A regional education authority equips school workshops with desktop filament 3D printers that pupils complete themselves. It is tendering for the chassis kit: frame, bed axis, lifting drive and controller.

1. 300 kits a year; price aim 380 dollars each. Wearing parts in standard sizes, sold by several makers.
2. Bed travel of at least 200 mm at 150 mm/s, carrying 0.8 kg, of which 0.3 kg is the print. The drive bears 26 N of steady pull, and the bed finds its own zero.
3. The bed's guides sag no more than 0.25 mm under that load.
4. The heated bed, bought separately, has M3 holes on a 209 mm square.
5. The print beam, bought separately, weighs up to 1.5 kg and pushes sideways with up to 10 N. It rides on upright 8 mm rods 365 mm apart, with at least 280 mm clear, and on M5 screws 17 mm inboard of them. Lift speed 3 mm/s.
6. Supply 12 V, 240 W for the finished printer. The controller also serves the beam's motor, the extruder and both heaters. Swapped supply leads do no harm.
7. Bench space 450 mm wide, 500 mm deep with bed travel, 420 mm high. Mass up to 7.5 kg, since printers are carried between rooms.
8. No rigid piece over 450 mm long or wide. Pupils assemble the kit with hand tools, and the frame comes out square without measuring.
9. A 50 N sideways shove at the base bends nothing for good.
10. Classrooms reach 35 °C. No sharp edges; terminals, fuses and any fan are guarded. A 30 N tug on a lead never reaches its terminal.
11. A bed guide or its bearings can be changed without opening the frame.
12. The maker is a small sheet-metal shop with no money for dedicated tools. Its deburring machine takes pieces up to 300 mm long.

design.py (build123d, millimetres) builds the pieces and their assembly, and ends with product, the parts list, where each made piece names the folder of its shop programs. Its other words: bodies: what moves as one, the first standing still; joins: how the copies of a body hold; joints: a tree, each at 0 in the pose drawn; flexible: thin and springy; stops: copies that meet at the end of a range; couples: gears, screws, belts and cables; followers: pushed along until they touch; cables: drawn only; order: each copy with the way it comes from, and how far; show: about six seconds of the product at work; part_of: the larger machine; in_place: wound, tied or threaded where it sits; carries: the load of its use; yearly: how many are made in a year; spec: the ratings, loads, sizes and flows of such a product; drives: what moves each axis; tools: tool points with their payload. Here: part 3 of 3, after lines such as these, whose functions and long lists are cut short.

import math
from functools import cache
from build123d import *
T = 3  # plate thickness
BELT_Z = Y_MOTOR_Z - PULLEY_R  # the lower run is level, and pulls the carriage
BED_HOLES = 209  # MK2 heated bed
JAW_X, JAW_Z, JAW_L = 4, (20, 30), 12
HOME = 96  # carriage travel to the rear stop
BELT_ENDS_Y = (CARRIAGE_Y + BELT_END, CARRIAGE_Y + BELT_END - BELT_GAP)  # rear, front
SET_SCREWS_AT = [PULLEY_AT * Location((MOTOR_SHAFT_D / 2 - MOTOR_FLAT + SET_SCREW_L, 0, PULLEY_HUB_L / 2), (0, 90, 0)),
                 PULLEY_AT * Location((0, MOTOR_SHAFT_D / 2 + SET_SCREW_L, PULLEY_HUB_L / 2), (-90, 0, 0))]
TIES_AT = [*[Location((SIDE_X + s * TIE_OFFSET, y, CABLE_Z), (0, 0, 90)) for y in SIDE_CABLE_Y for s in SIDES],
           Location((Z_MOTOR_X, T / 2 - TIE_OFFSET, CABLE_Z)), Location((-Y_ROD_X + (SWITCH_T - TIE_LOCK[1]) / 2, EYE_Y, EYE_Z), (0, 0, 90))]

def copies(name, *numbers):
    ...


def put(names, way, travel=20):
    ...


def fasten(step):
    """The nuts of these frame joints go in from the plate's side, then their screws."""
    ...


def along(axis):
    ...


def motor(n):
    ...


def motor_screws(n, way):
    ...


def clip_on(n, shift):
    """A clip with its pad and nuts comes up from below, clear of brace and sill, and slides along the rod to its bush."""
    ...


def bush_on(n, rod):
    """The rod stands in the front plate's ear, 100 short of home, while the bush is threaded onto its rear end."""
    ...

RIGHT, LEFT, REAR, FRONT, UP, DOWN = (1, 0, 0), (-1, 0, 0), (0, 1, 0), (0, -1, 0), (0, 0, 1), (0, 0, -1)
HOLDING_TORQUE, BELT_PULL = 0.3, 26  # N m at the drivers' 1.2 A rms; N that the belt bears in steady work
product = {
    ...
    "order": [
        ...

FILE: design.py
        {"group": "controller", "steps": [{"put": ["Controller board-1"]}, put([*copies("Motor socket", 1, 2, 3), "Switch socket-1", "Fan header-1"], RIGHT)]},
        put(copies("Board screw", 1, 2, 3, 4), LEFT), put(["Lead bar-1", *copies("Board spacer", 1, 2)], RIGHT), put("@controller", RIGHT, 80), put(copies("Cover standoff", 1, 2, 3, 4), RIGHT),
        {"group": "Y motor", "steps": [{"put": motor(3)}, put("Y motor plate-2", LEFT, 30), *motor_screws(3, LEFT), put("Pulley-1", LEFT, 30),
                                       *[put(f"Set screw-{n}", along(at.z_axis), 10) for n, at in enumerate(SET_SCREWS_AT, 1)]]},
        {"group": "switch", "steps": [{"put": ["Switch holder-1"]}, put(["Switch case-1", "Switch terminals-1", "Switch lever-1"], LEFT), put(copies("Switch screw", 1, 2), LEFT),
                                      put(copies("Switch washer", 1, 2), RIGHT), put(copies("Switch nut", 1, 2), RIGHT), put(copies("Holder nut", 1, 2), FRONT)]},
        {"group": "rear end", "steps": [
            {"put": ["End plate-2"]}, put("@Y motor", FRONT, 30), {"put": ["Y motor plate-1"], "path": [[0, -T - 0.1, 0], [-20, 0, 0], [0, -30, 0]]},
            put("Bracket nut-1", LEFT, 8), put("Bracket nut-2", LEFT, 5), put(copies("Bracket screw", 1, 2), REAR),
            put("@switch", FRONT), put("Holder screw-1", REAR)]},
        put("@rear end", REAR, 60), *fasten("rear plate"),
        # the idler is stacked on its screw between the loose cheeks, which then go into the front plate as one
        {"group": "idler", "steps": [
            {"put": ["Idler screw-1"]}, *[put(names, RIGHT, 30) for names in ("Idler cheek-1", "Belt guide-1", "Idler shim-1", ["Idler inner ring-1", "Idler outer ring-1"],
                                                                             "Idler shim-2", "Belt guide-2", "Idler cheek-2", "Idler nut-1")]]},
        {"group": "front end", "steps": [
            {"put": ["End plate-1"]}, put("@idler", REAR, 30), put("Cheek nut-1", LEFT, 8), put("Cheek nut-2", RIGHT, 8), put(copies("Bracket screw", 3, 4), FRONT)]},
        put("@front end", FRONT, 40), *fasten("front plate"),
        # the rods go into the closed frame from the front, one at a time
        put("Y rod-1", FRONT, 360), bush_on(1, 1), bush_on(2, 1), put("Y rod-2", FRONT, 360), bush_on(3, 2),
        put(copies("Rod keeper", 1, 2), REAR), put(["Long holder screw-1", "Keeper screw-1"], REAR), put("Keeper nut-1", FRONT),
        put(copies("Pinch nut", 1, 2), REAR), put("Pinch screw-1", LEFT, 60), put("Pinch screw-2", RIGHT, 60),
        {"group": "anchor", "steps": [{"put": ["Belt anchor-1"]}, put(copies("Anchor nut", 1, 2), DOWN, 40)]},
        {"group": "tensioner", "steps": [{"put": ["Belt tensioner-1"]}, put("Tension nut-1", UP)]},
        {"group": "carriage", "steps": [
            {"put": ["Carriage-1"]}, put("@anchor", DOWN, 40), put(copies("Anchor screw", 1, 2), UP),
            put("@tensioner", DOWN, 40), put(copies("Shoulder screw", 1, 2), DOWN, 40), put(copies("Shoulder nut", 1, 2), UP)]},
        {"put": ["@carriage"], "path": [[0, 0, 45], [0, -200, 0]]},
        *clip_on(1, -50), *clip_on(2, 45), *clip_on(3, -70),
        {"put": ["Belt-1"], "in_place": "threaded"}, put("Tension screw-1", FRONT, 200),  # driven until the belt has its 15 N
        put([*copies("Motor plug", 1, 2, 3), "Switch plug-1"], RIGHT, 70),
        {"put": copies("Cable tie", *range(1, len(TIES_AT) + 1)), "in_place": "tied"},
        {"group": "cover", "steps": [
            {"put": ["Controller cover-1"]}, put(copies("Fan screw", 1, 2, 3, 4), LEFT, 50), put(["Fan frame-1", "Fan rotor-1", "Fan leads-1"], RIGHT),
            put("Fan guard-1", RIGHT), put(copies("Fan nut", 1, 2, 3, 4), RIGHT)]},
        put("@cover", RIGHT, 60), put(copies("Cover screw", 1, 2, 3, 4), RIGHT), put("Fan plug-1", RIGHT, 70),
    ],
    "show": [{"move": {"Y": HOME, "Z left": -720, "Z right": -720}, "seconds": 1.2}, {"move": {"Y": HOME - 210}, "seconds": 1.6},
             {"move": {"Z left": -630, "Z right": -630}, "seconds": 0.4}, {"move": {"Y": 60}, "seconds": 1.3},
             {"move": {"Z left": -540, "Z right": -540}, "seconds": 0.4}, {"move": {"Y": -60}, "seconds": 1}, {"move": {"Y": 0, "Z left": 0, "Z right": 0}, "seconds": 0.8}],
    "part_of": "filament 3D printer",
    # The watts are the inlet's rating for the finished printer; the chassis alone takes under 20
    "spec": {"size": [385, 345, 375], "grams": 6000, "volts": 12, "watts": 240, "mates": [["Motor shelf-1", "NEMA 17"], ["Y motor plate-2", "NEMA 17"], ["Carriage-1", f"holes {BED_HOLES}"]],
             "loads": [{"on": "Belt tensioner-1", "newtons": BELT_PULL, "way": REAR, "at": [0, BELT_ENDS_Y[0] + JAW_L / 2, BELT_Z]},
                       {"on": "Belt anchor-1", "newtons": BELT_PULL, "way": FRONT, "at": [0, BELT_ENDS_Y[1] - JAW_L / 2, BELT_Z]}]},
}
